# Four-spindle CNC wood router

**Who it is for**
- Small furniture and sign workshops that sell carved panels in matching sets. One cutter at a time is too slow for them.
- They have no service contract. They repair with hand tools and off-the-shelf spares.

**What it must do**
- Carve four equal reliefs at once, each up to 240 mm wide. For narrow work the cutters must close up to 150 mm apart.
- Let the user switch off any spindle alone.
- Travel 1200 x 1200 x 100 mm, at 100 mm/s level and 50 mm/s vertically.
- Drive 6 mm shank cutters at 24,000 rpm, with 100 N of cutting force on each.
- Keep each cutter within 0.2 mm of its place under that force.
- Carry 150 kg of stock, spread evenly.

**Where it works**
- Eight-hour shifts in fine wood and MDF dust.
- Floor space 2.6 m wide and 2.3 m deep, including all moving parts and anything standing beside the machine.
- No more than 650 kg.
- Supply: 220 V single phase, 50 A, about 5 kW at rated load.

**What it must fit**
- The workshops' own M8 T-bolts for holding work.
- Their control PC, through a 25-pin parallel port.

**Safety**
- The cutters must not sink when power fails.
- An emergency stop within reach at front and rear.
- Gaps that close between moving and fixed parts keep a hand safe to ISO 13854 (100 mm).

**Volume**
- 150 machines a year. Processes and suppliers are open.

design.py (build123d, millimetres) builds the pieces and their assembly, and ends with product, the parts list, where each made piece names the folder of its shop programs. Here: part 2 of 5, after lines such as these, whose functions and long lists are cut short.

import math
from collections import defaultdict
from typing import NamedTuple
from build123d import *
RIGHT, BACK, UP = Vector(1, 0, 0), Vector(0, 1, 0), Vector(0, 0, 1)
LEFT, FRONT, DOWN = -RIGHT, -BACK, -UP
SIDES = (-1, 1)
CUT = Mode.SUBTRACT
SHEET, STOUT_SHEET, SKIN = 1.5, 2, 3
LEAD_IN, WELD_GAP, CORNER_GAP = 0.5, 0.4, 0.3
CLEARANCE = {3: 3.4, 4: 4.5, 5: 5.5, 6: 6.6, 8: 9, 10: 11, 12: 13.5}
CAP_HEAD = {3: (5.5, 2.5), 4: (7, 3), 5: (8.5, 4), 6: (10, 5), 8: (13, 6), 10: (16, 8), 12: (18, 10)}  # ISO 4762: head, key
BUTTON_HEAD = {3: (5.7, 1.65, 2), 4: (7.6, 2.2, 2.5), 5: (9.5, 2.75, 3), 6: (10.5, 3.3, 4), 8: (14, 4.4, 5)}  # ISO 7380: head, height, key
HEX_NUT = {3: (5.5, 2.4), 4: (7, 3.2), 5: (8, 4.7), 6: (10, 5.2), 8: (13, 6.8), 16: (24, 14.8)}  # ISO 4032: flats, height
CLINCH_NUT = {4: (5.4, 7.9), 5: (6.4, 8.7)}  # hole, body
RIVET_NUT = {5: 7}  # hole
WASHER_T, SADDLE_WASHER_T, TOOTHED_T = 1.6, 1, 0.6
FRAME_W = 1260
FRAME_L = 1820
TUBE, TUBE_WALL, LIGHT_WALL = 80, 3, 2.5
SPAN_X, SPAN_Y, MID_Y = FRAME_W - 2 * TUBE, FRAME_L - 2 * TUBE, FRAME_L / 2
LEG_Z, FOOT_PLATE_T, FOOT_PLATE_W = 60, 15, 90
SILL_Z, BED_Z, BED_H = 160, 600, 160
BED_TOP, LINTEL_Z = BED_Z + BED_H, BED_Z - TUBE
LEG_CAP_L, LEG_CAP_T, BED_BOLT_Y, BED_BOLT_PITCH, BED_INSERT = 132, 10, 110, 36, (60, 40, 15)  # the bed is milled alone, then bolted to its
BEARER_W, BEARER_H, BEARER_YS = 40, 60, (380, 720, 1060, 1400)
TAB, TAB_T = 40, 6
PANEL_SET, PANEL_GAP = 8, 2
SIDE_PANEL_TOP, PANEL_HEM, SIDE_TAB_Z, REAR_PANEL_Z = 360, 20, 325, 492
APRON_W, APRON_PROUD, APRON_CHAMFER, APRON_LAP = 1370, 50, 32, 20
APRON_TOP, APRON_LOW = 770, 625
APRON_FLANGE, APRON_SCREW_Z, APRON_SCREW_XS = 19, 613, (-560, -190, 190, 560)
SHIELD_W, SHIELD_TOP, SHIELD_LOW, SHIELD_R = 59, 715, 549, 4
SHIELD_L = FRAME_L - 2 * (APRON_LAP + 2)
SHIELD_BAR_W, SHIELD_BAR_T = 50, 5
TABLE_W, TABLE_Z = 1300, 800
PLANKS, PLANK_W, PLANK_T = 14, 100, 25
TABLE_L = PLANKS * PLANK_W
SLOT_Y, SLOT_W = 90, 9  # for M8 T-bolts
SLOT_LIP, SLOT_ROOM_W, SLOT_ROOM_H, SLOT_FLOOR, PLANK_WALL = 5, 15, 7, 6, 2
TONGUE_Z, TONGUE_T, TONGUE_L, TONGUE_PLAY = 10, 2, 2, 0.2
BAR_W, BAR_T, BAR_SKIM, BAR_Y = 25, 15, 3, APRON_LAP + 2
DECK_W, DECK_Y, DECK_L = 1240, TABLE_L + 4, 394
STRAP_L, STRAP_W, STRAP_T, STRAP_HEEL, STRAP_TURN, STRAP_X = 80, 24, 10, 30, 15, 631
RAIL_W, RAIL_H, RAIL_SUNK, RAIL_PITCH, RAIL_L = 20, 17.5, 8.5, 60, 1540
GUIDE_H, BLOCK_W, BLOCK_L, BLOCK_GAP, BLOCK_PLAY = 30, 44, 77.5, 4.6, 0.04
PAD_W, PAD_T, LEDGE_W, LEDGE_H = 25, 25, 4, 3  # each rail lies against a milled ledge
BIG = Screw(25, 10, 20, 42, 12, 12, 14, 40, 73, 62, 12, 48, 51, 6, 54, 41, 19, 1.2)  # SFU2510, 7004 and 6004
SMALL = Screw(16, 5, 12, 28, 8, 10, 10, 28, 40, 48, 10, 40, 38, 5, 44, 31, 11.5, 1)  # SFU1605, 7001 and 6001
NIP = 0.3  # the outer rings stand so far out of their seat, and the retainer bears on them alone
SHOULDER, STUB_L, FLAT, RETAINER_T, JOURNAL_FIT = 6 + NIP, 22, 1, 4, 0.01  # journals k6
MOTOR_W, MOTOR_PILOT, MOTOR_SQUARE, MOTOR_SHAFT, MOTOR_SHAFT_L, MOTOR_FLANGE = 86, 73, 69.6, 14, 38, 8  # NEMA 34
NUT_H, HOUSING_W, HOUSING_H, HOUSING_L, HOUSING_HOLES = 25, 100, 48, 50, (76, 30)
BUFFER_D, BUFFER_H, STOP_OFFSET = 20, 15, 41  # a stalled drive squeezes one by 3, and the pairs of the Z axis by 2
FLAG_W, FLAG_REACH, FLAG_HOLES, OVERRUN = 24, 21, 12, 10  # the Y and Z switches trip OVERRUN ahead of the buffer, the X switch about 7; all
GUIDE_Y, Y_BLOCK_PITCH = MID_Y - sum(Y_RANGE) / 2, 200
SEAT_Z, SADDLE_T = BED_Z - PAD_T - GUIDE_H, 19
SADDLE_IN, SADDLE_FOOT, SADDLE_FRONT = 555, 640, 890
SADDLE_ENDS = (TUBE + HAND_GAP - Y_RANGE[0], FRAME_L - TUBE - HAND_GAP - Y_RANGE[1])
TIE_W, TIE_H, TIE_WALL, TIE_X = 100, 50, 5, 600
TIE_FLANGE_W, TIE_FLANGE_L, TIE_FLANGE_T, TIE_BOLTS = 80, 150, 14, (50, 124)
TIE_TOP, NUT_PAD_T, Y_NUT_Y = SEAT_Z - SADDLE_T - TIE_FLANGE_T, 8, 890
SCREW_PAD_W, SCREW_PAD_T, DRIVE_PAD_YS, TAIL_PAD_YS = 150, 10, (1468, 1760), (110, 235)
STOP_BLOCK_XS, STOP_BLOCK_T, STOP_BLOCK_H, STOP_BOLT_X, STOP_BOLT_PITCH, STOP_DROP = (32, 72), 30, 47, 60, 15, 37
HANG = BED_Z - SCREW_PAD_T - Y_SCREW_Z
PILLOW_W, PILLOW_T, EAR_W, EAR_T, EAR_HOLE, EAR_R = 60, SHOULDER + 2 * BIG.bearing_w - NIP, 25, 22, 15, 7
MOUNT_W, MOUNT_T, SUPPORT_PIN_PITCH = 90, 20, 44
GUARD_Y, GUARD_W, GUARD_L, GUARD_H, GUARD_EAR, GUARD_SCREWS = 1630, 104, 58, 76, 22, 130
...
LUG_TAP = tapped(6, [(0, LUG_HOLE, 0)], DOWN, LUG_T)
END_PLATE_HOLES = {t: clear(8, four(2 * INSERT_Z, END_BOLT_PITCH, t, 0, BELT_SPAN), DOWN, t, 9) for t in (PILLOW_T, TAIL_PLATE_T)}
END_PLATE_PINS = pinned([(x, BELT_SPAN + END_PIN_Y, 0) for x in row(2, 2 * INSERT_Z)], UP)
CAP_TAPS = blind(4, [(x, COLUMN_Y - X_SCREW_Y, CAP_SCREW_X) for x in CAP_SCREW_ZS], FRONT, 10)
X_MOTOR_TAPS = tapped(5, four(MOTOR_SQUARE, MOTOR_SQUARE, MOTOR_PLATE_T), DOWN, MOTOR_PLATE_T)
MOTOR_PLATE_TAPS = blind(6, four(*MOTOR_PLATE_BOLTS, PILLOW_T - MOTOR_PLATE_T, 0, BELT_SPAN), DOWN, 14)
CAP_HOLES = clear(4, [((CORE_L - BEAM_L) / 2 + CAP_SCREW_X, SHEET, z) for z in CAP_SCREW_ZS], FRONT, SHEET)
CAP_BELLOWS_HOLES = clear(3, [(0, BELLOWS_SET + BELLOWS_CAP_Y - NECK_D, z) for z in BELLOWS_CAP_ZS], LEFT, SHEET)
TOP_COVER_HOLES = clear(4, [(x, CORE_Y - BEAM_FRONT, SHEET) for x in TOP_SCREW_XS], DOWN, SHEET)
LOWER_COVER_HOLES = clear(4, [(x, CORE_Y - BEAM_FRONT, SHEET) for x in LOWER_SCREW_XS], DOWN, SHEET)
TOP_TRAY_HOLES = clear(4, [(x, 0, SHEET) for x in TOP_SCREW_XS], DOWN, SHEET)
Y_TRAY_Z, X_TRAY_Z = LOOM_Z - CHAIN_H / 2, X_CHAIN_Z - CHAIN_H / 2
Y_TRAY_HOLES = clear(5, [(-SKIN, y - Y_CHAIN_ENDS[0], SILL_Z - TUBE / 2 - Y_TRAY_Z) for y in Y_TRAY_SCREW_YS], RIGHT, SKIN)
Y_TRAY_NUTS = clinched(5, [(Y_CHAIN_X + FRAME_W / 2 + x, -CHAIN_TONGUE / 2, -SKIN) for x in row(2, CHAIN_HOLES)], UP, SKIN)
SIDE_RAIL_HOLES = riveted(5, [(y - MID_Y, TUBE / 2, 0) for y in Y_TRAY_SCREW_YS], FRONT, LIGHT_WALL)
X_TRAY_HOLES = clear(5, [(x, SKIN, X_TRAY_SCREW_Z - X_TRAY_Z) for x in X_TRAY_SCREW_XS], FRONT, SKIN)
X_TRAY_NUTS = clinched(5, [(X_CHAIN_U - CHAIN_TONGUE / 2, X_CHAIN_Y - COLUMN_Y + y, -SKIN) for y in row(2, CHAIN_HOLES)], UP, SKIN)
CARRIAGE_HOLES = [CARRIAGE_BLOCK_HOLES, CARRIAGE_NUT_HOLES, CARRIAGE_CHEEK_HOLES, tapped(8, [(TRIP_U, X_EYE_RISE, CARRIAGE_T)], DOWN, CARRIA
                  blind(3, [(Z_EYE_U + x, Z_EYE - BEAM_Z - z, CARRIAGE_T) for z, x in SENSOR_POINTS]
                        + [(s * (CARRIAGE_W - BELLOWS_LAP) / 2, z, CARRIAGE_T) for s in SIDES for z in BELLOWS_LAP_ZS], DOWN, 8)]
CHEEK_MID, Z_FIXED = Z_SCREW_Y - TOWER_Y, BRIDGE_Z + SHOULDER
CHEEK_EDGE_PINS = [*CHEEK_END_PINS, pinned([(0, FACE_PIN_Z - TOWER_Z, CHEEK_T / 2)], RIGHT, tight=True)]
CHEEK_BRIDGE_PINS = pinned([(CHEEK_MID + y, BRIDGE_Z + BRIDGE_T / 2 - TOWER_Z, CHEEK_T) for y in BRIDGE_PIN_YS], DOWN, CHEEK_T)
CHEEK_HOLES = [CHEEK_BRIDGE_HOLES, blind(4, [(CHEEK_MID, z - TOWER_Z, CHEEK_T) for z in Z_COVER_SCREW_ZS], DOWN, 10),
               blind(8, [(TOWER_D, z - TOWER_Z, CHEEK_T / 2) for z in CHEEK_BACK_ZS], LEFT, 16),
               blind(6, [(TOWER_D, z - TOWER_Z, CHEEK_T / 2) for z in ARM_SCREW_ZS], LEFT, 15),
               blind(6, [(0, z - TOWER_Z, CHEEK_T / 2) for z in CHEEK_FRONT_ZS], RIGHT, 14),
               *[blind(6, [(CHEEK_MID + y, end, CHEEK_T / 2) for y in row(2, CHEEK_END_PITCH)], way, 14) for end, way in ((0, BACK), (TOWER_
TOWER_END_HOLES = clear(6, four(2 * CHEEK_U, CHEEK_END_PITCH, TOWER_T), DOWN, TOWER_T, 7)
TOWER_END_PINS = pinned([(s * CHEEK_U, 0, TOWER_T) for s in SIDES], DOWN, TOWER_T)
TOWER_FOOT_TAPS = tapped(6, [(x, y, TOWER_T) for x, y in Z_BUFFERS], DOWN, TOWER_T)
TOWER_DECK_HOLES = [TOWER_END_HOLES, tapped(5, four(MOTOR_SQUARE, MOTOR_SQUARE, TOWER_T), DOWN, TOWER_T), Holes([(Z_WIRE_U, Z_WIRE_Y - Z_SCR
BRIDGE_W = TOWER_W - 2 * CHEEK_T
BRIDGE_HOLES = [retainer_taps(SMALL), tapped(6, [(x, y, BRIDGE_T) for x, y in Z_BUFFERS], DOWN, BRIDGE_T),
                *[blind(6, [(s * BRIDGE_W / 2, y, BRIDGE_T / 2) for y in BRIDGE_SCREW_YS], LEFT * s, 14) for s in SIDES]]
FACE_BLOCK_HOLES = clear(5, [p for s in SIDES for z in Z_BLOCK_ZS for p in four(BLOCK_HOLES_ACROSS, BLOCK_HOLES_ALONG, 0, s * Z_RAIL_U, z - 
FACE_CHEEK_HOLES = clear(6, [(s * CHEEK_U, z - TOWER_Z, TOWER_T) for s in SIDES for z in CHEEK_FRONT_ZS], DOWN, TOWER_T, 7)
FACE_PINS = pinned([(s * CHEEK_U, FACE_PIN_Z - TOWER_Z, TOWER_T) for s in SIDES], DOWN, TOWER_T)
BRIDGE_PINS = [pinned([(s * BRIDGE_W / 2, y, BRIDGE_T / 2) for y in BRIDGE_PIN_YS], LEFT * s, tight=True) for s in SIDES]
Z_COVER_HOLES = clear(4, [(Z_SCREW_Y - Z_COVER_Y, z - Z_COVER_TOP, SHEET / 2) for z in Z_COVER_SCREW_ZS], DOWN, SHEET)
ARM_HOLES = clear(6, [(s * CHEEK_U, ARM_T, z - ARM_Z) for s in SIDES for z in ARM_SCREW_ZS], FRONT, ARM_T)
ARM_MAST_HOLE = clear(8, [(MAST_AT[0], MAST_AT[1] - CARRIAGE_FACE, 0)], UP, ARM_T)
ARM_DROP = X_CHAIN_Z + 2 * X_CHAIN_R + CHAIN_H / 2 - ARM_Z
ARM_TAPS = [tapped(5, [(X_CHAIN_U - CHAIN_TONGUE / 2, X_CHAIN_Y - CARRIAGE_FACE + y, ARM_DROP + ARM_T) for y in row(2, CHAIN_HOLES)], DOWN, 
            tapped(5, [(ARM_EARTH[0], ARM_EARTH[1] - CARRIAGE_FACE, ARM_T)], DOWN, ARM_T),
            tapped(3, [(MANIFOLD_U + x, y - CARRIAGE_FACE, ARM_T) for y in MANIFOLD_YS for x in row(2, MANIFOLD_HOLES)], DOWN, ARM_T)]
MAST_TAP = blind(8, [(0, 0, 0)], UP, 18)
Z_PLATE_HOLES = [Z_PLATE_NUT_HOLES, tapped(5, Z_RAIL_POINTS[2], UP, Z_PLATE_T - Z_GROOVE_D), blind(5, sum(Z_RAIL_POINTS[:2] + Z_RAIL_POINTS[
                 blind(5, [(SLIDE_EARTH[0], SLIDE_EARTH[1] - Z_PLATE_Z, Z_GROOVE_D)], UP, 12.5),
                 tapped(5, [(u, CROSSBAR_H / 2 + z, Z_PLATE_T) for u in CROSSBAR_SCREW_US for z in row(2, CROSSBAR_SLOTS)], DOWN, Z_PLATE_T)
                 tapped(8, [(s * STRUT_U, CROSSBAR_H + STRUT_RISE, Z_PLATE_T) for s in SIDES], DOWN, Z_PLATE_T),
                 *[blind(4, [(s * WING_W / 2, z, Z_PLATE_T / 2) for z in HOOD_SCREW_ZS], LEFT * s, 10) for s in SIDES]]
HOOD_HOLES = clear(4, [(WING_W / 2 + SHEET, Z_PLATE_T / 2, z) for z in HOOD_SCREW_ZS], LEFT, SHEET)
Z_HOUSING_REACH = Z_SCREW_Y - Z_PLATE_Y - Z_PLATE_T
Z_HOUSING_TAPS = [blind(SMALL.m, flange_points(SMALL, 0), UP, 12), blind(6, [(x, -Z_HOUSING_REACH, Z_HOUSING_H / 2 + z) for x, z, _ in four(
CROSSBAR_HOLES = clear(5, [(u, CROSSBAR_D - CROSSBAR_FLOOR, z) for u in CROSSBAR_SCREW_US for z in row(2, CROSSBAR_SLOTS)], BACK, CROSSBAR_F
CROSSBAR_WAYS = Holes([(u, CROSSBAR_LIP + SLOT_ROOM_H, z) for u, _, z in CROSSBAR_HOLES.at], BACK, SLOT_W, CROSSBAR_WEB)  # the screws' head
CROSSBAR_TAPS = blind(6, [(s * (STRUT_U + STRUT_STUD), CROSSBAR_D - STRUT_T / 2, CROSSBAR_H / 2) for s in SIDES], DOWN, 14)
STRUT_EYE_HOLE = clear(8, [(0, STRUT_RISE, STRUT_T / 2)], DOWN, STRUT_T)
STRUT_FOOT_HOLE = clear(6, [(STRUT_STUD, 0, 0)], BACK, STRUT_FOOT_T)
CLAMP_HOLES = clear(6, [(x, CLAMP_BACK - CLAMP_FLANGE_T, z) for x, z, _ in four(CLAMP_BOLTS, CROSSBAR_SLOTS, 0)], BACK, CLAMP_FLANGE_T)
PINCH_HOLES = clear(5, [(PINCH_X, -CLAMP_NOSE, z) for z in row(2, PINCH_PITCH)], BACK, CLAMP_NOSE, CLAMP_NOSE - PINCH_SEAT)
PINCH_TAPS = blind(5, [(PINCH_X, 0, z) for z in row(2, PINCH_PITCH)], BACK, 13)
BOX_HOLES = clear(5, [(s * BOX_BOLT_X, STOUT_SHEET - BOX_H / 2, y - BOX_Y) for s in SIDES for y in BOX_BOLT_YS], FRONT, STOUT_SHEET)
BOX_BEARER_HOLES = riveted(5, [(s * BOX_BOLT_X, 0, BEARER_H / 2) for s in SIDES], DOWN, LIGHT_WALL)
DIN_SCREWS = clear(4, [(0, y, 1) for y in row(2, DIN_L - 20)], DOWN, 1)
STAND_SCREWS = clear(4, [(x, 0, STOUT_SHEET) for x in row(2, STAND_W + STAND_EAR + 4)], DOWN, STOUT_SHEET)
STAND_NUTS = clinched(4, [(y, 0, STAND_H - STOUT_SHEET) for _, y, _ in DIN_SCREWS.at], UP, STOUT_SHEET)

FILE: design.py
PCB_POINTS = [(x, y) for x in row(3, PCB_W / 2 - PCB_INSET) for y in row(2, PCB_D - 2 * PCB_INSET)]
PCB_HOLES = Holes([(x, y, PCB_T) for x, y in PCB_POINTS], DOWN, 3.2, PCB_T)
ENTRY_SCREWS = clear(4, four(*ENTRY_HOLES, ENTRY_T), DOWN, ENTRY_T)
ENTRY_POINTS = dict(zip(ENTRIES, [Vector(x, y) for x in row(9, ENTRY_PITCH) for y in row(2, ENTRY_PITCH)]))
GRILLE_SCREWS = clear(4, four(FAN_HOLES, FAN_HOLES, GRILLE_T), DOWN, GRILLE_T)
FLAP_SCREWS = clear(4, four(*FLAP_HOLES, FOOT_T), DOWN, FOOT_T)
LID_POINTS = [(x, s * (BOX_H / 2 - LID_SCREW_IN)) for x in LID_SCREW_XS for s in SIDES]
LID_HOLES = clear(5, [(x, y, SHEET) for x, y in LID_POINTS], DOWN, SHEET)
LID_NUTS = clinched(5, [(x, y, BOX_D - STOUT_SHEET) for x, y in LID_POINTS], UP, STOUT_SHEET)


def unit_screws(size):
    return clear(4, [(0, y, FOOT_T) for y in row(2, size[1] + FOOT_L)], DOWN, FOOT_T)


BOX_NUTS = clinched(4, [Vector(0, y).rotate(Axis.Z, turn) + at for size, turn, places in UNITS.values() for at in places for _, y, _ in unit_screws(size).at]
                    + [Vector(y, 0) + RELAY_AT for _, y, _ in DIN_SCREWS.at] + [Vector(x, 0) + BREAKER_AT for x, _, _ in STAND_SCREWS.at], UP, STOUT_SHEET)


# ---------------------------------------------------------------- features

HANGING = (Align.CENTER, Align.CENTER, Align.MAX)


def drill(*groups):
    for g in groups:
        mouths = lambda down=0: Locations(*[Plane(Vector(p) + g.way * down, z_dir=-g.way) for p in g.at])
        with mouths():
            Cylinder((g.tap or g.d) / 2, g.tap_depth or g.depth, align=HANGING, mode=CUT)
            if g.sunk:
                Cylinder(g.head / 2, g.sunk, align=HANGING, mode=CUT)
            if g.blind:
                Cylinder(g.d / 2, g.depth, align=HANGING, mode=CUT)
        if g.blind:
            with mouths(g.depth):
                Cone(0, g.d / 2, 0.3 * g.d, align=HANGING, mode=CUT)


def slab(xs, ys, zs, mode=Mode.ADD):
    """A box between limits; a single number is a centred width."""
    spans = [s if isinstance(s, tuple) else (-s / 2, s / 2) for s in (xs, ys, zs)]
    with Locations(tuple((a + b) / 2 for a, b in spans)):
        Box(*(abs(b - a) for a, b in spans), mode=mode)


def rod(d, z0, z1, mode=Mode.ADD, at=((0, 0),)):
    with Locations(*[(*tuple(p)[:2], (z0 + z1) / 2) for p in at]):
        Cylinder(d / 2, abs(z1 - z0), mode=mode)


def outline(points, plane=Plane.XY):
    return Face(Wire.make_polygon([plane.from_local_coords(Vector(p)) for p in points]))


def turned(points, mode=Mode.ADD):
    revolve(outline(points, Plane.XZ), Axis.Z, mode=mode)


def hexagon(flats, z0, z1, mode=Mode.ADD):
    extrude(outline([polar(flats / math.sqrt(3), 60 * k) for k in range(6)], Plane.XY.offset(z0)), z1 - z0, UP, mode=mode)


def seat(d, mouth, floor):
    """A bore on the z axis, with a lead-in at its mouth."""
    lead = mouth + math.copysign(LEAD_IN, floor - mouth)
    turned([(0, mouth), (d / 2 + LEAD_IN, mouth), (d / 2, lead), (d / 2, floor), (0, floor)], CUT)


def paired_seat(s):
    """The seat of two angular-contact bearings, with a shoulder for their outer rings."""
    seat(s.seat, SHOULDER + 2 * s.bearing_w - NIP, SHOULDER)
    rod(s.seat - 4, 0, SHOULDER, CUT)


def fold(plane, rows, t, r=None, wider=(0, 0)):
    """Sheet bent along corners (a, b, from, to): a and b on the plane, from and to along its normal. The metal lies left of the line; the last leg may be wider than its bend."""
    r = r or t
    corners = [plane.from_local_coords(Vector(a, b)) for a, b, _, _ in rows]
    ways = [(q - p).normalized() for p, q in zip(corners, corners[1:])]
    turns = [0, *(math.atan2(a.cross(b).dot(plane.z_dir), a.dot(b)) for a, b in zip(ways, ways[1:])), 0]
    backs = [(r + t * (turn > 0)) * math.tan(abs(turn) / 2) for turn in turns]
    for k, way in enumerate(ways):
        inward = plane.z_dir.cross(way)
        more = wider if k == len(ways) - 1 else (0, 0)
        start, end = corners[k] + way * backs[k], corners[k + 1] - way * backs[k + 1]
        (a, b), (c, d) = ([p + plane.z_dir * (lo - more[0]), p + plane.z_dir * (hi + more[1])] for p, (_, _, lo, hi) in ((start, rows[k]), (end, rows[k + 1])))
        extrude(outline([a, b, d, c]), t, inward)
        if abs(turn := turns[k + 1]) > 1e-6:
            hinge = Axis(end + inward * (r + t if turn > 0 else -r), plane.z_dir * turn)
            revolve(outline([c, d, d + inward * t, c + inward * t]), hinge, math.degrees(abs(turn)))


def box_tube(w, h, wall, length, plane=Plane.YZ):
    """Cold-formed hollow section, centred on the plane."""
    with BuildSketch(plane, mode=Mode.PRIVATE) as section:
        RectangleRounded(w, h, 2 * wall)
        RectangleRounded(w - 2 * wall, h - 2 * wall, wall, mode=CUT)
    extrude(section.sketch, length / 2, both=True)


def near(shapes, *points):
    return [shapes.sort_by_distance(Vector(p))[0] for p in points]


# ---------------------------------------------------------------- frame and table

def make_leg():
    length = BED_Z - LEG_CAP_T - LEG_Z
    with BuildPart() as leg:
        box_tube(TUBE, TUBE, TUBE_WALL, length, Plane.XY.offset(length / 2))
        drill(LEG_VENT)
    return leg.part


def make_leg_cap():
    with BuildPart() as cap:
        with BuildSketch(), Locations((0, -TUBE / 2)):
            RectangleRounded(TUBE, LEG_CAP_L, 2 * TUBE_WALL, align=(Align.CENTER, Align.MIN))
        extrude(amount=LEG_CAP_T)
        drill(LEG_CAP_HOLES)
    return cap.part


def make_bed_insert():
    with BuildPart() as insert:
        slab(*BED_INSERT[:2], (0, BED_INSERT[2]))
        drill(BED_INSERT_TAPS)
    return insert.part


def make_foot_plate():
    with BuildPart() as plate:
        with BuildSketch():
            RectangleRounded(FOOT_PLATE_W, FOOT_PLATE_W, 10)
        extrude(amount=FOOT_PLATE_T)
        drill(FOOT_TAP)
    return plate.part


def bed_tube(length, *holes):
    with BuildPart() as tube:
        box_tube(TUBE, BED_H, TUBE_WALL, length)
        with BuildSketch():
            Trapezoid(length + TUBE, 2 * TUBE, 45)
        extrude(amount=BED_H, both=True, mode=Mode.INTERSECT)
        drill(*holes)
    return tube.part


def make_bed_side():
    return bed_tube(FRAME_L, BED_SIDE_HOLES, BED_BOLT_HOLES)


def make_bed_end():
    return bed_tube(FRAME_W, BED_END_HOLES, *BED_WIRE_HOLES)


def sawn_tube(w, h, wall, length, *holes):
    with BuildPart() as tube:
        box_tube(w, h, wall, length)
        drill(*holes)
    return tube.part


def make_end_rail():
    return sawn_tube(TUBE, TUBE, LIGHT_WALL, SPAN_X, END_RAIL_HOLES)


def make_side_rail():
    return sawn_tube(TUBE, TUBE, LIGHT_WALL, SPAN_Y, SIDE_RAIL_HOLES)


def make_cross_bearer():
    return sawn_tube(BEARER_W, BEARER_H, LIGHT_WALL, SPAN_X, BEARER_VENT)


def make_box_bearer():
    return sawn_tube(BEARER_W, BEARER_H, LIGHT_WALL, SPAN_X, BOX_BEARER_HOLES)


def make_table_bar():
    with BuildPart() as bar:
        slab(BAR_W, (0, TABLE_L - BAR_Y), (0, BAR_T))
        drill(BAR_TAPS)
    return bar.part


def make_shield_bar():
    with BuildPart() as bar:
        slab((0, SHIELD_BAR_W), SHIELD_L, (-SHIELD_BAR_T, 0))
        drill(SHIELD_BAR_TAPS)
    return bar.part


def make_rail_pad():
    edge = -RAIL_W / 2 - LEDGE_W
    with BuildPart() as pad:
        slab(RAIL_L, (edge, edge + PAD_W), (0, PAD_T))
        slab(RAIL_L, (edge, edge + LEDGE_W), (PAD_T, PAD_T + LEDGE_H))
        drill(PAD_TAPS)
    return pad.part


def make_tab():
    with BuildPart() as tab:
        with BuildSketch():
            RectangleRounded(TAB, TAB, 3)
        extrude(amount=-TAB_T)
        drill(TAB_TAP)
    return tab.part


def screw_pad(ys, *holes):
    with BuildPart() as pad:
        with BuildSketch():
            RectangleRounded(SCREW_PAD_W, ys[1] - ys[0], 5, align=(Align.CENTER, Align.MIN))
        extrude(amount=SCREW_PAD_T)
        drill(*holes)
    return pad.part


def make_drive_pad():
    return screw_pad(DRIVE_PAD_YS, *DRIVE_PAD_TAPS)


def make_tail_pad():
    return screw_pad(TAIL_PAD_YS, *TAIL_PAD_TAPS)


def plank_section():
    with BuildSketch() as section:
        Rectangle(PLANK_W, PLANK_T, align=Align.MIN)
        with Locations((PLANK_W, TONGUE_Z)):
            Rectangle(2 * TONGUE_L, TONGUE_T)
        with Locations((0, TONGUE_Z)):
            Rectangle(2 * (TONGUE_L + TONGUE_PLAY), TONGUE_T + 2 * TONGUE_PLAY, mode=CUT)
        with Locations((SLOT_Y, SLOT_FLOOR)):
            Rectangle(SLOT_W, PLANK_T, align=(Align.CENTER, Align.MIN), mode=CUT)
        with Locations((SLOT_Y, PLANK_T - SLOT_LIP - SLOT_ROOM_H / 2)):
            Rectangle(SLOT_ROOM_W, SLOT_ROOM_H, mode=CUT)
        with Locations((42, PLANK_T / 2)), GridLocations(26, 0, 3, 1):
            RectangleRounded(26 - PLANK_WALL, PLANK_T - 2 * PLANK_WALL, 2, mode=CUT)
        fillet(section.vertices().group_by(Axis.Y)[-1], 0.8)
    return section.sketch


def make_plank():
    with BuildPart() as plank:
        extrude(Plane.YZ * plank_section(), TABLE_W / 2, both=True)
        drill(PLANK_HOLES)
    return plank.part


def make_front_plank():
    with BuildPart() as plank:
        add(make_plank())
        drill(EDGE_MOUTHS, EDGE_HOLES)
    return plank.part


def make_rear_deck():
    with BuildPart() as deck:
        with BuildSketch():
            RectangleRounded(DECK_W, DECK_L, 3, align=(Align.CENTER, Align.MIN))
        extrude(amount=STOUT_SHEET)
        drill(DECK_HOLES)
    return deck.part


APRON_LINE = [(APRON_LAP, BED_TOP - APRON_TOP), (APRON_LAP, 0), (APRON_CHAMFER - APRON_PROUD, 0), (-APRON_PROUD, -APRON_CHAMFER),
              (-APRON_PROUD, APRON_LOW - APRON_TOP), (-STOUT_SHEET, APRON_LOW - APRON_TOP), (-STOUT_SHEET, APRON_LOW - APRON_TOP - APRON_FLANGE)]
APRON_HALF = APRON_W / 2 - STOUT_SHEET


def apron(*holes):
    with BuildPart() as sheet:
        fold(Plane.YZ, [(y, z, -APRON_HALF, APRON_HALF) for y, z in APRON_LINE], STOUT_SHEET)
        drill(APRON_HOLES, *holes)
    return sheet.part


def make_apron():
    return apron(APRON_NUTS)


def make_rear_apron():
    return apron(*REAR_APRON_HOLES)


def make_apron_end():
    with BuildPart() as end:
        with BuildSketch() as face:
            Polygon(*APRON_LINE[1:5], (APRON_LAP, APRON_LOW - APRON_TOP), align=None)
            fillet(face.vertices(), 2 * STOUT_SHEET)
        extrude(amount=STOUT_SHEET / 2, both=True)
    return end.part


def make_button_plate():
    with BuildPart() as end:
        add(make_apron_end())
        rod(SWITCH_HOLE, -STOUT_SHEET, STOUT_SHEET, CUT, [(y, z - APRON_TOP) for y, z in BUTTONS.values()])
    return end.part


def make_rail_shield():
    with BuildPart() as shield:
        line = [(SHIELD_W, SHIELD_LOW, APRON_LOW - SHIELD_LOW), (SHIELD_W, APRON_LOW, 0), (SHIELD_W, SHIELD_TOP, 0), (6, SHIELD_TOP, 0)]
        fold(Plane.XZ, [(x, z - SHIELD_TOP, short - SHIELD_L / 2, SHIELD_L / 2 - short) for x, z, short in line], SHEET, SHIELD_R)
        drill(SHIELD_HOLES)
    return shield.part


def end_panel(low, top, holes):
    with BuildPart() as panel:
        with BuildSketch(), Locations((0, (low + top) / 2 - SILL_Z)):
            RectangleRounded(SPAN_X - 2 * PANEL_GAP, top - low - 2 * PANEL_GAP, 3)
        extrude(amount=SHEET)
        drill(holes)
    return panel.part


def make_front_panel():
    return end_panel(SILL_Z, LINTEL_Z, FRONT_PANEL_HOLES)


def make_rear_panel():
    return end_panel(REAR_PANEL_Z, BED_Z, REAR_PANEL_HOLES)


def side_panel_blank():
    half, top = SPAN_Y / 2 - PANEL_GAP, SIDE_PANEL_TOP - SILL_Z
    fold(Plane.YZ, [(y, z, -half, half) for y, z in ((top, -PANEL_HEM), (top, SHEET), (PANEL_GAP, SHEET))], SHEET)
    drill(SIDE_PANEL_HOLES)


def make_left_panel():
    with BuildPart() as panel:
        side_panel_blank()
        rod(LOOM_HOLE, 0, SHEET, CUT, [on_panel(-1, (LOOM_Y, LOOM_Z))])
        rod(5, 0, SHEET, CUT, [on_panel(-1, PANEL_EARTH)])  # M5 clinch stud
    return panel.part


def make_right_panel():
    with BuildPart() as panel:
        side_panel_blank()
        rod(WIRE_HOLE, 0, SHEET, CUT, [on_panel(1, HOSE_AT)])
        drill(RIGHT_PANEL_HOLES)
    return panel.part


def make_work_strap():
    with BuildPart() as strap:
        with BuildSketch():
            RectangleRounded(STRAP_W, STRAP_L, 8)
            with Locations((0, 6)):
                SlotOverall(42, CLEARANCE[8], rotation=90, mode=CUT)
        extrude(amount=STRAP_T)
        drill(STRAP_TAP)
    return strap.part


# ---------------------------------------------------------------- screw supports

def eared_block(w, t):
    """A block that hangs from a pad by two ears, its axis along z."""
    with BuildSketch(mode=Mode.PRIVATE) as face:
        with Locations((0, HANG)):
            Rectangle(w, HANG + w / 2, align=(Align.CENTER, Align.MAX))
            Rectangle(w + 2 * EAR_W, EAR_T, align=(Align.CENTER, Align.MAX))
        fillet(near(face.vertices(), *[(s * w / 2, y) for s in SIDES for y in (HANG - EAR_T, -w / 2)]), EAR_R)
    extrude(face.sketch, t)


def make_bearing_block():
    with BuildPart() as block:
        eared_block(PILLOW_W, PILLOW_T)
        paired_seat(BIG)
        drill(retainer_taps(BIG), PILLOW_HOLES, PILLOW_PINS)
    return block.part


def make_motor_mount():
    with BuildPart() as mount:
        eared_block(MOUNT_W, MOUNT_T)
        seat(MOTOR_PILOT, MOUNT_T, 0)  # NEMA 34 pilot
        drill(MOUNT_TAPS, MOUNT_HOLES, MOUNT_PINS)
    return mount.part


def make_stop_block():
    with BuildPart() as block:
        slab(STOP_BLOCK_XS, STOP_BLOCK_T, (-STOP_BLOCK_H, 0))
        drill(STOP_BLOCK_HOLES, STOP_BLOCK_TAP)
    return block.part


def make_coupling_guard():
    side = [(GUARD_W / 2, -GUARD_H), (GUARD_W / 2, -SHEET), (GUARD_W / 2 + GUARD_EAR, -SHEET)]
    with BuildPart() as guard:
        fold(Plane.XZ, [(s * x, z, -GUARD_L / 2, GUARD_L / 2) for s in SIDES for x, z in side[::s]], SHEET)
        drill(GUARD_HOLES)
    return guard.part


def retainer(s):
    with BuildPart() as plate:
        with BuildSketch():
            RectangleRounded(s.retainer, s.retainer, 5)
            Circle(s.seat / 2 - 2, mode=CUT)
        extrude(amount=RETAINER_T)
        drill(retainer_holes(s))
    return plate.part


def make_retainer():
    return retainer(BIG)


def make_z_retainer():
    return retainer(SMALL)


def make_home_flag():
    with BuildPart() as flag:
        with BuildSketch(), Locations((6, 0)):
            RectangleRounded(6 + FLAG_REACH + FLAG_W / 2, FLAG_W, 2, align=(Align.MAX, Align.CENTER))
        extrude(amount=STOUT_SHEET)
        drill(FLAG_SCREWS)
    return flag.part


def make_nut_housing():
    with BuildPart() as housing:
        slab(HOUSING_W, (-NUT_H, HOUSING_H - NUT_H), (0, HOUSING_L))
        seat(BIG.nut_d, 0, HOUSING_L)
        drill(*HOUSING_TAPS)
    return housing.part


def make_z_nut_housing():
    with BuildPart() as housing:
        slab(Z_HOUSING_W, (-Z_HOUSING_REACH, Z_HOUSING_BACK), (0, Z_HOUSING_H))
        seat(SMALL.nut_d, 0, Z_HOUSING_H)
        drill(*Z_HOUSING_TAPS)
    return housing.part


# ---------------------------------------------------------------- gantry

def make_tie_tube():
    return sawn_tube(TIE_W, TIE_H, TIE_WALL, 2 * TIE_X + TIE_FLANGE_W)


def make_tie_flange():
    with BuildPart() as flange:
        slab(TIE_FLANGE_W, TIE_FLANGE_L, (0, TIE_FLANGE_T))
        drill(TIE_FLANGE_HOLES)
    return flange.part


def make_nut_pad():
    with BuildPart() as pad:
        slab(HOUSING_W, (-HOUSING_L / 2 - 4, GUIDE_Y + TIE_W / 2 - 15 - Y_NUT_Y), (0, NUT_PAD_T))
        drill(NUT_PAD_HOLES)
    return pad.part


def column_ways():
    with BuildSketch(mode=Mode.PRIVATE) as ways:
        with Locations(RISER_AT):
            Circle(LOOM_HOLE / 2)
        with Locations((BEAM_BOLT_X - COLUMN_X, CORE_Y - COLUMN_Y)), GridLocations(0, BEAM_BOLTS[1], 1, 2):
            SlotCenterToCenter(BEAM_BOLTS[0], 22)  # a long driver reaches the beam bolts through these
    extrude(ways.sketch, SADDLE_T, both=True, mode=CUT)

def make_saddle():
    front, rear = SADDLE_ENDS
    corners = [(SADDLE_IN, front), (SADDLE_FOOT, front), (COLUMN_X - 15, SADDLE_FRONT), (COLUMN_X + COLUMN_W, SADDLE_FRONT),
               (COLUMN_X + COLUMN_W, COLUMN_Y), (COLUMN_X - 15, COLUMN_Y), (SADDLE_FOOT, rear), (SADDLE_IN, rear)]
    with BuildPart() as saddle:
        with BuildSketch():
            Polygon(*[(x - COLUMN_X, y - COLUMN_Y) for x, y in corners], align=None)
        extrude(amount=SADDLE_T / 2, both=True)
        column_ways()
        drill(SADDLE_SCREWS, SADDLE_BOLTS, SADDLE_PINS, SADDLE_TIE_TAPS, SADDLE_CHAIN_TAPS)
    return saddle.part


def make_column_sole():
    with BuildPart() as sole:
        slab((0, SKIN_W), (-SKIN_LAP, -SKIN), SOLE_T)
        column_ways()
        drill(*SOLE_HOLES)
    return sole.part


COLUMN_LINE = [(-NECK_D, NECK_Z), (-COLUMN_D, BROW_Z), (-COLUMN_D, CHIN_Z), (CHIN - COLUMN_D, 0)]
WALL_TOP = COLUMN_H - BEAM_FOOT_T - COLUMN_TOP_T


def brow_depth(z):
    """Depth of the column where its front slopes at 45 degrees."""
    return COLUMN_D - (z - BROW_Z)


def make_column_wall():
    with BuildPart() as wall:
        with BuildSketch() as face:
            Polygon((0, 0), (0, WALL_TOP + SKIN), (-NECK_D, WALL_TOP + SKIN), *COLUMN_LINE, align=None)
            offset(amount=-SKIN, kind=Kind.INTERSECTION)
            fillet(near(face.vertices(), *COLUMN_LINE), 2 * SKIN)
        extrude(amount=COLUMN_WALL / 2, both=True)
    return wall.part


def make_column_back():
    with BuildPart() as back:
        with BuildSketch():
            Polygon((0, 0), (SKIN_W, 0), (SKIN_W, SHOULDER_ZS[0]), (NECK_W, SHOULDER_ZS[1]), (NECK_W, COLUMN_H), (-OVERHANG, COLUMN_H),
                    (-OVERHANG, NOTCH_Z), (0, NOTCH_Z), align=None)
            with Locations((RISER_AT[0], RISER_Z - COLUMN_Z)):
                Circle(LOOM_HOLE / 2, mode=CUT)
        extrude(amount=SKIN / 2, both=True)
    return back.part


def make_column_top():
    with BuildPart() as top:
        slab((-OVERHANG, NECK_W), (SKIN - NECK_D, -SKIN), (0, COLUMN_TOP_T))
        drill(*COLUMN_TOP_HOLES)
    return top.part


def other_hand(part, plane=Plane.YZ):
    with BuildPart() as other:
        mirror(part, about=plane)
    return other.part


def make_right_column_skin():
    low, high = SHOULDER_ZS
    neck = [(-NECK_D, COLUMN_H + LIP - SHEET), COLUMN_LINE[0], (-brow_depth(high), high)]
    body = [(-brow_depth(low), low), *COLUMN_LINE[1:], (-SKIN_LAP, 0)]
    with BuildPart() as skin:
        fold(Plane.YZ, [(y, z, -OVERHANG, NECK_W) for y, z in neck] + [(y, z, -OVERHANG, SKIN_W) for y, z in body], SKIN)
        slab((-OVERHANG, 0), (-COLUMN_D, 0), (0, NOTCH_Z), CUT)
    return skin.part


def make_left_column_skin():
    return other_hand(make_right_column_skin())


def make_right_column_liner():
    inset = SKIN + WELD_GAP
    rows = [(-OVERHANG, WALL_TOP, NECK_D), (-OVERHANG, NECK_Z - SHEET, NECK_D), (-OVERHANG, BROW_Z - SHEET, COLUMN_D), (-OVERHANG, NOTCH_Z, COLUMN_D), (0, NOTCH_Z, COLUMN_D)]
    with BuildPart() as liner:
        fold(Plane.XZ, [(x, z, SKIN, depth - inset) for x, z, depth in rows], SKIN)
    return liner.part


def make_left_column_liner():
    return other_hand(make_right_column_liner())


def make_right_column_cover():
    low, high = (z + STOUT_SHEET for z in SHOULDER_ZS)
    neck = COLUMN_W - SHOULDER_IN
    rows = [(COLUMN_W, 0, COLUMN_D - CHIN), (COLUMN_W, CHIN_Z, COLUMN_D), (COLUMN_W, BROW_Z, COLUMN_D), (COLUMN_W, low, brow_depth(low)),
            (neck, high, brow_depth(high)), (neck, NECK_Z, NECK_D), (neck, COLUMN_H, NECK_D)]
    with BuildPart() as cover:
        fold(Plane.XZ, [(x, z, 0, depth) for x, z, depth in rows], STOUT_SHEET)
        drill(COLUMN_COVER_HOLES)
    return cover.part


def make_left_column_cover():
    return other_hand(make_right_column_cover())


def make_beam_tube():
    return sawn_tube(CORE_D, CORE_H, CORE_WALL, CORE_L - 2 * END_PROUD, *CORE_HOLES)


def make_beam_foot():
    with BuildPart() as foot:
        slab((-OVERHANG, BEAM_FOOT_W - OVERHANG), (SKIN + 1 - NECK_D, -SKIN - 1), (0, BEAM_FOOT_T))
        drill(*BEAM_FOOT_HOLES)
    return foot.part


def beam_plug(length, *holes):
    with BuildPart() as bar:
        slab((-length, 0), INSERT_W, INSERT_T)
        chamfer(bar.edges().filter_by(Axis.Z).group_by(Axis.X)[-1], (INSERT_W - END_SEAT_W) / 2)
        drill(PLUG_TAPS, PLUG_PIN, *holes)
    return bar.part


def make_beam_insert():
    return beam_plug(INSERT_L, INSERT_TAPS)


def make_beam_cleat():
    return beam_plug(CLEAT_L)


def make_stop_lug():
    with BuildPart() as lug:
        slab(LUG_W, (0, LUG_H), (-LUG_T, 0))
        drill(LUG_TAP)
    return lug.part


END_PLATE_YS = (-BIG.retainer / 2, COLUMN_Y - X_SCREW_Y)
MOTOR_WAY_Y = BELT_SPAN - MOTOR_W / 2 - BELT_PLAY
MOTOR_WAYS = ((MOTOR_PLATE_W + 2, MOTOR_PLATE_T), (MOTOR_WAY_W, PILLOW_T))  # width and depth: the motor plate's bed, and the opening that the motor is drawn through


def make_x_drive_plate():
    with BuildPart() as plate:
        slab(CORE_H - 2, END_PLATE_YS, (0, PILLOW_T))
        for w, depth in MOTOR_WAYS:
            with BuildSketch(Plane.XY.offset(PILLOW_T)), Locations((0, MOTOR_WAY_Y)):
                RectangleRounded(w, 2 * MOTOR_W, MOTOR_WAY_R, align=(Align.CENTER, Align.MIN))
            extrude(amount=-depth, mode=CUT)
        paired_seat(BIG)
        drill(retainer_taps(BIG), MOTOR_PLATE_TAPS, END_PLATE_HOLES[PILLOW_T], END_PLATE_PINS, CAP_TAPS)
    return plate.part


def make_x_motor_plate():
    with BuildPart() as plate:
        with BuildSketch():
            RectangleRounded(MOTOR_PLATE_W, MOTOR_W, MOTOR_WAY_R)
            Circle((MOTOR_PILOT + 0.4) / 2, mode=CUT)  # NEMA 34 pilot
            with GridLocations(*MOTOR_PLATE_BOLTS, 2, 2):
                SlotCenterToCenter(2 * BELT_PLAY, CLEARANCE[6], rotation=90, mode=CUT)
        extrude(amount=MOTOR_PLATE_T)
        drill(X_MOTOR_TAPS)
    return plate.part


def make_x_tail_plate():
    with BuildPart() as plate:
        slab(CORE_H - 2, END_PLATE_YS, (0, TAIL_PLATE_T))
        seat(BIG.seat, TAIL_PLATE_T, 0)
        drill(END_PLATE_HOLES[TAIL_PLATE_T], END_PLATE_PINS, CAP_TAPS)
    return plate.part


def beam_cover(length, holes):
    with BuildPart() as cover:
        fold(Plane.YZ, [(y, z, -length / 2, length / 2) for y, z in ((NECK_D - 1, SHEET), (0, SHEET), (0, SHEET - LIP))], SHEET)
        drill(holes)
    return cover.part


def make_top_cover():
    return beam_cover(COVER_L, TOP_COVER_HOLES)


def make_lower_cover():
    return beam_cover(LOWER_COVER_L, LOWER_COVER_HOLES)


def make_right_end_cap():
    front, back, top, low = -NECK_D - SHEET - CORNER_GAP, SHEET, CORE_H / 2 + 2 * SHEET + CORNER_GAP, -CORE_H / 2
    bend, close = 2 * SHEET, SHEET - CORNER_GAP
    with BuildPart() as cap:
        fold(Plane.XY, [(x, y, low, top - bend) for x, y in ((0, front + bend), (0, back), (-CAP_BACK, back))], SHEET, wider=(0, close))
        fold(Plane.YX, [(y, x, bend - top, -low) for x, y in ((0, back - bend), (0, front), (-CAP_RIM, front))], SHEET, wider=(close, 0))
        fold(Plane.XZ, [(x, z, bend - back, -front - bend) for x, z in ((0, low), (0, top), (-CAP_RIM, top))], SHEET, wider=(close, close))
        drill(CAP_HOLES, CAP_BELLOWS_HOLES)
    return cap.part


def make_left_end_cap():
    return other_hand(make_right_end_cap())


def make_top_tray():
    half = TOP_TRAY_W / 2
    with BuildPart() as tray:
        fold(Plane.YZ, [(y, z, *TOP_TRAY_XS) for y, z in ((-half, TOP_TRAY_H), (-half, 0), (half, 0), (half, TOP_TRAY_H))], SHEET)
        drill(TOP_TRAY_HOLES)
    return tray.part


def make_x_chain_tray():
    line = [(0, X_TRAY_SCREW_Z - X_TRAY_Z + 12), (0, -SKIN), (X_TRAY_W, -SKIN), (X_TRAY_W, TRAY_WALL)]
    with BuildPart() as tray:
        fold(Plane.YZ, [(y, z, *X_TRAY_XS) for y, z in line], SKIN)
        drill(X_TRAY_HOLES, X_TRAY_NUTS)
    return tray.part


def make_y_chain_tray():
    line = [(-Y_TRAY_W, TRAY_WALL), (-Y_TRAY_W, -SKIN), (-SKIN, -SKIN), (-SKIN, SILL_Z - TUBE + 10 - Y_TRAY_Z)]
    with BuildPart() as tray:
        fold(Plane.XZ, [(x, z, Y_CHAIN_ENDS[0] - Y_TRAY_YS[1], Y_CHAIN_ENDS[0] - Y_TRAY_YS[0]) for x, z in line], SKIN)
        drill(Y_TRAY_HOLES, Y_TRAY_NUTS)
    return tray.part


# ---------------------------------------------------------------- carriage

def make_carriage_plate():
    with BuildPart() as plate:
        slab(CARRIAGE_W, CARRIAGE_H, (0, CARRIAGE_T))
        drill(*CARRIAGE_HOLES)
    return plate.part


def make_right_cheek():
    with BuildPart() as cheek:
        slab((0, TOWER_D), (0, TOWER_H), (0, CHEEK_T))
        drill(*CHEEK_HOLES, *CHEEK_EDGE_PINS, CHEEK_BRIDGE_PINS)
    return cheek.part


def make_left_cheek():
    return other_hand(make_right_cheek(), Plane.XY)


def make_tower_face():
    with BuildPart() as face:
        with BuildSketch():
            Rectangle(TOWER_W, TOWER_H, align=(Align.CENTER, Align.MIN))
            with Locations((0, WINDOW_Z - TOWER_Z)):
                RectangleRounded(WINDOW_W, WINDOW_H, WINDOW_R, mode=CUT)
        extrude(amount=TOWER_T)
        drill(FACE_BLOCK_HOLES, FACE_CHEEK_HOLES, FACE_PINS)
    return face.part


def make_tower_foot():
    with BuildPart() as foot:
        slab(TOWER_W, (-CHEEK_MID, TOWER_D - CHEEK_MID - 1), (0, TOWER_T))
        seat(SMALL.seat, TOWER_T, 0)
        drill(TOWER_END_HOLES, TOWER_END_PINS, TOWER_FOOT_TAPS)
    return foot.part


def make_tower_bridge():
    with BuildPart() as bridge:
        slab(BRIDGE_W, (1 - CHEEK_MID, BRIDGE_BACK), (0, BRIDGE_T))
        paired_seat(SMALL)
        drill(*BRIDGE_HOLES, *BRIDGE_PINS)
    return bridge.part


def make_z_motor_plate():
    with BuildPart() as plate:
        slab(TOWER_W - 2, (-CHEEK_MID - TOWER_T, DECK_BACK), (0, TOWER_T))
        seat(MOTOR_PILOT, TOWER_T, 0)  # NEMA 34 pilot
        drill(*TOWER_DECK_HOLES, TOWER_END_PINS)
    return plate.part


def make_z_cover():
    line = [(Z_COVER_D, -Z_COVER_REAR), (Z_COVER_D, 0), (0, 0), (0, -Z_COVER_FACE)]
    with BuildPart() as cover:
        fold(Plane.YZ, [(y, z, -TOWER_W / 2, TOWER_W / 2) for y, z in line], SHEET)
        drill(Holes([(Z_WIRE_U, Z_COVER_D, Z_COVER_HOLE_Z - Z_COVER_TOP)], FRONT, WIRE_HOLE, SHEET))
        with Locations((Z_WIRE_U, Z_COVER_D)):  # the cover lifts off over the leads
            slab(Z_WIRE_SLOT, 4 * SHEET, (-Z_COVER_REAR, Z_COVER_HOLE_Z - Z_COVER_TOP), CUT)
    return cover.part


def make_z_cover_side():
    wide, deep = Z_COVER_NOTCH
    with BuildPart() as side:
        with BuildSketch() as face:
            Polygon((Z_COVER_D, 0), (0, 0), (0, -deep), (wide, -deep), (wide, -Z_COVER_SIDE), (Z_COVER_D, -Z_COVER_SIDE), align=None)
            fillet(face.vertices(), 2 * SHEET)
        extrude(amount=SHEET / 2, both=True)
        drill(Z_COVER_HOLES)
    return side.part


def make_chain_arm():
    root, step = (1 - TOWER_W / 2, TOWER_W / 2 - 1), ARM_STEP_Y - CARRIAGE_FACE
    with BuildPart() as arm:
        fold(Plane.YZ, [(0, ARM_RISE, *root), (0, 0, *root), (130, 0, *root), (step - 20, 0, *ARM_TAIL), (step, 0, *ARM_TAIL), (step, ARM_DROP, *ARM_TAIL),
                        (ARM_END_Y - CARRIAGE_FACE, ARM_DROP, *ARM_TAIL)], ARM_T)
        drill(ARM_HOLES, ARM_MAST_HOLE, *ARM_TAPS)
    return arm.part


def make_hose_mast():
    with BuildPart() as mast:
        rod(MAST_D, 0, MAST_L)
        drill(MAST_TAP)
    return mast.part


# ---------------------------------------------------------------- Z slide

def make_z_plate():
    with BuildPart() as plate:
        with BuildSketch() as face:
            Rectangle(WING_W, WING_H, align=(Align.CENTER, Align.MIN))
            Rectangle(TONGUE_W, Z_PLATE_H, align=(Align.CENTER, Align.MIN))
            fillet(near(face.vertices(), *[(s * TONGUE_W / 2, WING_H) for s in SIDES]), WING_R)
        extrude(amount=Z_PLATE_T)
        with BuildSketch(Plane.XY.offset(Z_PLATE_T)), Locations(*[(s * MARK_U, MARK_Z - Z_PLATE_Z) for s in SIDES]):
            SlotOverall(MARK_L, MARK_W, rotation=90)
        extrude(amount=-MARK_DEPTH, mode=CUT)
        with GridLocations(2 * Z_GROOVE_U, 0, 2, 1):
            slab(Z_GROOVE_W, (0, Z_PLATE_H), (0, Z_GROOVE_D), CUT)
        drill(*Z_PLATE_HOLES)
    return plate.part


def make_right_wing_hood():
    out, top, low = WING_W / 2 + SHEET, WING_H + SHEET + CORNER_GAP, -SHEET - CORNER_GAP
    bend, close = 2 * SHEET, SHEET - CORNER_GAP
    with BuildPart() as hood:
        fold(Plane.YX, [(y, x, bend - top, -low - bend) for x, y in ((HOOD_IN, HOOD_D), (out, HOOD_D), (out, 0))], SHEET, wider=(close, close))
        fold(Plane.YZ, [(y, z, HOOD_IN, out - bend) for y, z in ((HOOD_D, WING_H / 2), (HOOD_D, top), (0, top))], SHEET, wider=(0, close))
        fold(Plane.ZY, [(z, y, bend - out, -HOOD_IN) for y, z in ((HOOD_D, WING_H / 2), (HOOD_D, low), (0, low))], SHEET, wider=(close, 0))
        drill(HOOD_HOLES)
    return hood.part


def make_left_wing_hood():
    return other_hand(make_right_wing_hood())


def crossbar_section():
    front, back = CROSSBAR_LIP + SLOT_ROOM_H + CROSSBAR_WEB, CROSSBAR_D - CROSSBAR_FLOOR
    with BuildSketch() as section:
        RectangleRounded(CROSSBAR_D, CROSSBAR_H, 1.5, align=(Align.MIN, Align.CENTER))
        with GridLocations(0, CROSSBAR_SLOTS, 1, 2):
            Rectangle(2 * CROSSBAR_LIP, SLOT_W, mode=CUT)
            with Locations((CROSSBAR_LIP + SLOT_ROOM_H / 2, 0)):
                Rectangle(SLOT_ROOM_H, SLOT_ROOM_W, mode=CUT)
            with Locations(((front + back) / 2, 0)):
                RectangleRounded(back - front, CELL_H, CELL_R, mode=CUT)
        with Locations((CROSSBAR_D / 2, 0)):
            RectangleRounded(CROSSBAR_D - 2 * CROSSBAR_FLOOR, MID_CELL_H, CELL_R, mode=CUT)
    return section.sketch


def make_crossbar():
    with BuildPart() as bar:
        extrude(Plane.YZ * crossbar_section(), CROSSBAR_L / 2, both=True)
        drill(CROSSBAR_WAYS, CROSSBAR_HOLES, CROSSBAR_TAPS)
    return bar.part


def make_strut():
    run = STRUT_RISE / math.tan(math.radians(STRUT_ANGLE))
    with BuildPart() as strut:
        with BuildSketch():
            with Locations(Location((0, STRUT_RISE), -STRUT_ANGLE)):
                Circle(STRUT_EYE / 2)
                Rectangle(math.hypot(run, STRUT_RISE) + STRUT_W, STRUT_W, align=(Align.MIN, Align.CENTER))
            with Locations((run, 0)):
                Rectangle(STRUT_FOOT - run, STRUT_FOOT_T, align=Align.MIN)
                Rectangle(STRUT_RISE, STRUT_RISE, align=(Align.CENTER, Align.MAX), mode=CUT)
        extrude(amount=STRUT_T / 2, both=True)
        drill(STRUT_EYE_HOLE, STRUT_FOOT_HOLE)
    return strut.part


def make_spindle_clamp():
    with BuildPart() as clamp:
        slab(CLAMP_W, (-CLAMP_NOSE, CLAMP_BACK), CLAMP_H)
        chamfer(clamp.edges().filter_by(Axis.Z).group_by(Axis.Y)[0], CLAMP_CHAMFER)
        slab(CLAMP_FLANGE_W, (CLAMP_BACK - CLAMP_FLANGE_T, CLAMP_BACK), CLAMP_FLANGE_H)
        seat(SPINDLE_D, CLAMP_FLANGE_H / 2, -CLAMP_FLANGE_H / 2)  # 65 H7 spindle seat
        drill(CLAMP_HOLES, PINCH_HOLES, PINCH_TAPS)
        slab((0, CLAMP_W), SLIT, CLAMP_H, CUT)
    return clamp.part


# ---------------------------------------------------------------- control box

def make_control_box():
    x, y = BOX_W / 2 - STOUT_SHEET, BOX_H / 2
    side = [(y, 0), (y, BOX_D), (y - BOX_RIM, BOX_D)]
    with BuildPart() as box:
        fold(Plane.YZ, [(s * a, z, -x, x) for s in SIDES for a, z in side[::s]], STOUT_SHEET)
        with Locations(ENTRY_AT):
            slab(*ENTRY_CUT, (0, STOUT_SHEET), CUT)
            rod(CLEARANCE[4], 0, STOUT_SHEET, CUT, ENTRY_SCREWS.at)
        rod(4.2, 0, STOUT_SHEET, CUT, [Vector(PCB_AT) + p for p in PCB_POINTS])  # M3 clinch standoffs
        rod(5, 0, STOUT_SHEET, CUT, BOX_EARTHS)  # M5 clinch studs
        drill(Holes([(FEED_X, y, FEED_Z)], FRONT, 25.5, STOUT_SHEET))  # M25 gland
        drill(BOX_HOLES, BOX_NUTS, LID_NUTS)
    return box.part


def box_end_blank():
    half, more = BOX_H / 2 - BOX_RIM - CORNER_GAP, BOX_RIM + CORNER_GAP
    fold(Plane.XZ, [(x, z, -half, half) for x, z in ((BOX_RIM, BOX_D), (0, BOX_D), (0, 0))], STOUT_SHEET, wider=(more, more))


def make_right_box_end():
    with BuildPart() as end:
        box_end_blank()
        drill(Holes([(0, PUMP_GLAND_Y, FEED_Z)], RIGHT, 16.5, STOUT_SHEET))  # M16 gland
    return end.part


def make_left_box_end():
    with BuildPart() as end:
        box_end_blank()
        with BuildSketch(Plane.YZ), Locations((-SOCKET_Y, FEED_Z)):
            Rectangle(*SOCKET_CUT)
            SlotCenterToCenter(SOCKET_HOLES, CLEARANCE[3])
        extrude(amount=STOUT_SHEET, mode=CUT)
    return end.part


def make_breaker_stand():
    side = [(STAND_W / 2, STAND_H), (STAND_W / 2, STOUT_SHEET), (STAND_W / 2 + STAND_EAR, STOUT_SHEET)]
    with BuildPart() as stand:
        fold(Plane.XZ, [(-s * x, z, -STAND_B / 2, STAND_B / 2) for s in SIDES for x, z in side[::s]], STOUT_SHEET)
        drill(STAND_SCREWS, STAND_NUTS)
    return stand.part


def make_box_lid():
    y = BOX_H / 2 + 1 + SHEET
    with BuildPart() as lid:
        fold(Plane.YZ, [(a, z, -BOX_W / 2, BOX_W / 2) for a, z in ((y, SHEET - LID_RIM), (y, SHEET), (-y, SHEET), (-y, SHEET - LID_RIM))], SHEET)
        with Locations(*VENTS):
            rod(VENT_D, 0, SHEET, CUT)
            rod(CLEARANCE[4], 0, SHEET, CUT, GRILLE_SCREWS.at)
        with Locations(BREAKER_AT):
            slab(*SLOT_FOR_BREAKERS, (0, SHEET), CUT)
            rod(CLEARANCE[4], 0, SHEET, CUT, FLAP_SCREWS.at)
        rod(5, 0, SHEET, CUT, [LID_EARTH])  # M5 clinch stud
        drill(LID_HOLES)
    return lid.part


def make_breakout_board():
    with BuildPart() as board:
        slab(PCB_W, PCB_D, (0, PCB_T))
        drill(PCB_HOLES)
    return board.part


# ---------------------------------------------------------------- bought parts

def make_cap_screw(m, length):
    head, key = CAP_HEAD[m]
    with BuildPart() as screw:
        rod(m, -length, 0)
        rod(head, 0, m)
        hexagon(key, m / 2, m, CUT)
    return screw.part


def make_button_screw(m, length):
    head, high, key = BUTTON_HEAD[m]
    with BuildPart() as screw:
        with BuildSketch(Plane.XZ):
            with BuildLine():
                Polyline((0.65 * key, high), (0, high), (0, -length), (m / 2, -length), (m / 2, 0), (head / 2, 0))
                RadiusArc((head / 2, 0), (0.65 * key, high), -0.6 * head)
            make_face()
        revolve(axis=Axis.Z)
        hexagon(key, high / 3, high, CUT)
    return screw.part


def make_set_screw():
    with BuildPart() as screw:
        rod(5, -10, 0)
        hexagon(2.5, -3, 0, CUT)
    return screw.part

def make_hex_nut(m):
    with BuildPart() as nut:
        hexagon(HEX_NUT[m][0], 0, HEX_NUT[m][1])
        rod(m, 0, HEX_NUT[m][1], CUT)
    return nut.part


def make_clinch_nut(m):
    hole, body = CLINCH_NUT[m]
    with BuildPart() as nut:
        rod(body, 0, 2)
        rod(hole, -0.9, 0)
        rod(m, -0.9, 2, CUT)
    return nut.part


def make_rivet_nut(m):
    with BuildPart() as nut:
        rod(RIVET_NUT[m], -2 * m, 0)
        rod(m, -2 * m, 0, CUT)
    return nut.part


def make_earth_lug():
    with BuildPart() as lug:
        rod(10, 0, EARTH_LUG_T)
        slab((0, EARTH_LUG_L), BARREL_D - 1, (0, EARTH_LUG_T))
        with Locations((EARTH_LUG_L - 4.5, 0, (BARREL_D + EARTH_LUG_T) / 2)):
            Cylinder(BARREL_D / 2, 9, rotation=(0, 90, 0))
        rod(5.3, 0, EARTH_LUG_T, CUT)
    return lug.part


def make_toothed_washer():
    with BuildPart() as washer:
        rod(10, 0, TOOTHED_T)
        rod(5.3, 0, TOOTHED_T, CUT)
        with PolarLocations(5, 10):
            slab(2.4, 1, (0, TOOTHED_T), CUT)
    return washer.part


def make_wing_nut():
    with BuildPart() as nut:
        turned([(0, 0), (8, 0), (6.4, 10.4), (0, 10.4)])
        for s in SIDES:
            extrude(outline([(s * x, z) for x, z in ((5, 3.7), (7.4, 3.7), (15.6, 10), (20, 18.4), (13.6, 20.8), (5, 10))], Plane.XZ), 1.6, both=True)
        rod(8, 0, 21, CUT)
    return nut.part


def make_ring(outer, bore, z0, z1):
    with BuildPart() as ring:
        rod(outer, z0, z1)
        if bore:
            rod(bore, z0, z1, CUT)
    return ring.part


def make_dowel(d, length, puller=0):
    with BuildPart() as dowel:
        rod(d, 0, length)
        chamfer(dowel.edges().filter_by(GeomType.CIRCLE), d / 10)
        if puller:
            rod(puller, length - d, length, CUT)
    return dowel.part


BOLT_HEAD = 5.3  # ISO 4017 M8


def make_hex_bolt(length):
    with BuildPart() as bolt:
        rod(8, -length, 0)
        hexagon(13, 0, BOLT_HEAD)
    return bolt.part


def make_t_bolt():
    with BuildPart() as bolt:
        slab(22, SLOT_ROOM_W - 1, (-5.5, 0))
        rod(8, 0, 65)
    return bolt.part


def make_slot_nut():
    with BuildPart() as nut:
        slab(15, SLOT_ROOM_W - 1, (-6, 0))
        slab(15, SLOT_W - 0.5, (0, 3))
        rod(6, -6, 3, CUT)
    return nut.part


def make_levelling_foot():
    with BuildPart() as foot:
        turned([(0, 0), (40, 0), (40, 8), (14, 18), (8, 18), (8, 100), (0, 100)])
        hexagon(19, 18, 26)
    return foot.part


def make_buffer():
    with BuildPart() as buffer:
        rod(BUFFER_D, 0, BUFFER_H)
        fillet(buffer.edges().sort_by(Axis.Z)[-1], 2)
        rod(6, -15, 0)
    return buffer.part


def make_grommet(hole, t):
    with BuildPart() as grommet:
        r, lip = hole / 2, hole / 2 + min(2, hole / 12)
        turned([(r - 2, -1.5), (lip, -1.5), (lip, 0), (r, 0), (r, t), (lip, t), (lip, t + 1.5), (r - 2, t + 1.5)])
    return grommet.part


def rail_section(play=0):
    half, waist = RAIL_W / 2 + play, RAIL_W / 2 - 2.5 + play
    side = [(half, 0), (half, 5), (waist, 7.5), (waist, 10.5), (half, 13), (half, RAIL_H - 1.5), (half - 1.5, RAIL_H + play)]
    return outline(side + [(-y, z) for y, z in reversed(side)], Plane.YZ)


def make_guide_rail(length, spare=0):
    with BuildPart() as rail:
        extrude(Pos(-length / 2, 0, 0) * rail_section(), length + spare, RIGHT)
        drill(rail_holes(length))
    return rail.part


def make_guide_block():
    with BuildPart() as block:
        slab(50.5, BLOCK_W, (BLOCK_GAP, GUIDE_H))
        slab(BLOCK_L, BLOCK_W - 1, (BLOCK_GAP, GUIDE_H - 1))  # end caps with wipers
        with Locations((BLOCK_L / 2, 0, GUIDE_H - 6)):
            Cylinder(3, 16, rotation=(0, 90, 0))  # grease nipple
        extrude(rail_section(BLOCK_PLAY), BLOCK_L, both=True, mode=CUT)
        drill(BLOCK_TAPS)
    return block.part


def stub_start(s):
    return 2 * s.bearing_w + s.thread_l


def make_ball_screw(s, length):
    groove, end = -length - s.bearing_w, stub_start(s) + STUB_L
    with BuildPart() as screw:
        rod(s.d, -length, 0)
        rod(s.journal + JOURNAL_FIT, groove, 2 * s.bearing_w - 2)
        rod(s.journal, 0, stub_start(s))
        rod(s.groove, groove - s.clip_t - 0.1, groove)
        rod(s.journal, groove - 4, groove - s.clip_t - 0.1)
        rod(s.stub, 0, end)
        slab((-s.stub, FLAT - s.stub / 2), s.stub, (stub_start(s) + 2, end), CUT)
    return screw.part


def make_ball_nut(s):
    with BuildPart() as nut:
        with BuildSketch():
            Circle(s.flange_d / 2)
            Rectangle(s.flange_d, s.flats, mode=Mode.INTERSECT)
        extrude(amount=-s.flange_t)
        rod(s.nut_d - 0.04, 0, s.nut_l)
        rod(s.d + 0.06, -s.flange_t, s.nut_l, CUT)
        drill(flange_holes(s))
    return nut.part


def race(s):
    return s.journal + 0.32 * (s.seat - s.journal)


def ball_row(s, play, mode):
    with Locations((0, 0, s.bearing_w / 2)):
        Torus((s.journal + s.seat) / 4, 0.14 * (s.seat - s.journal) + play, mode=mode)


def make_inner_ring(s):
    with BuildPart() as ring:
        rod(race(s), 0, s.bearing_w)
        rod(s.journal, 0, s.bearing_w, CUT)
        ball_row(s, 0.03, CUT)
    return ring.part
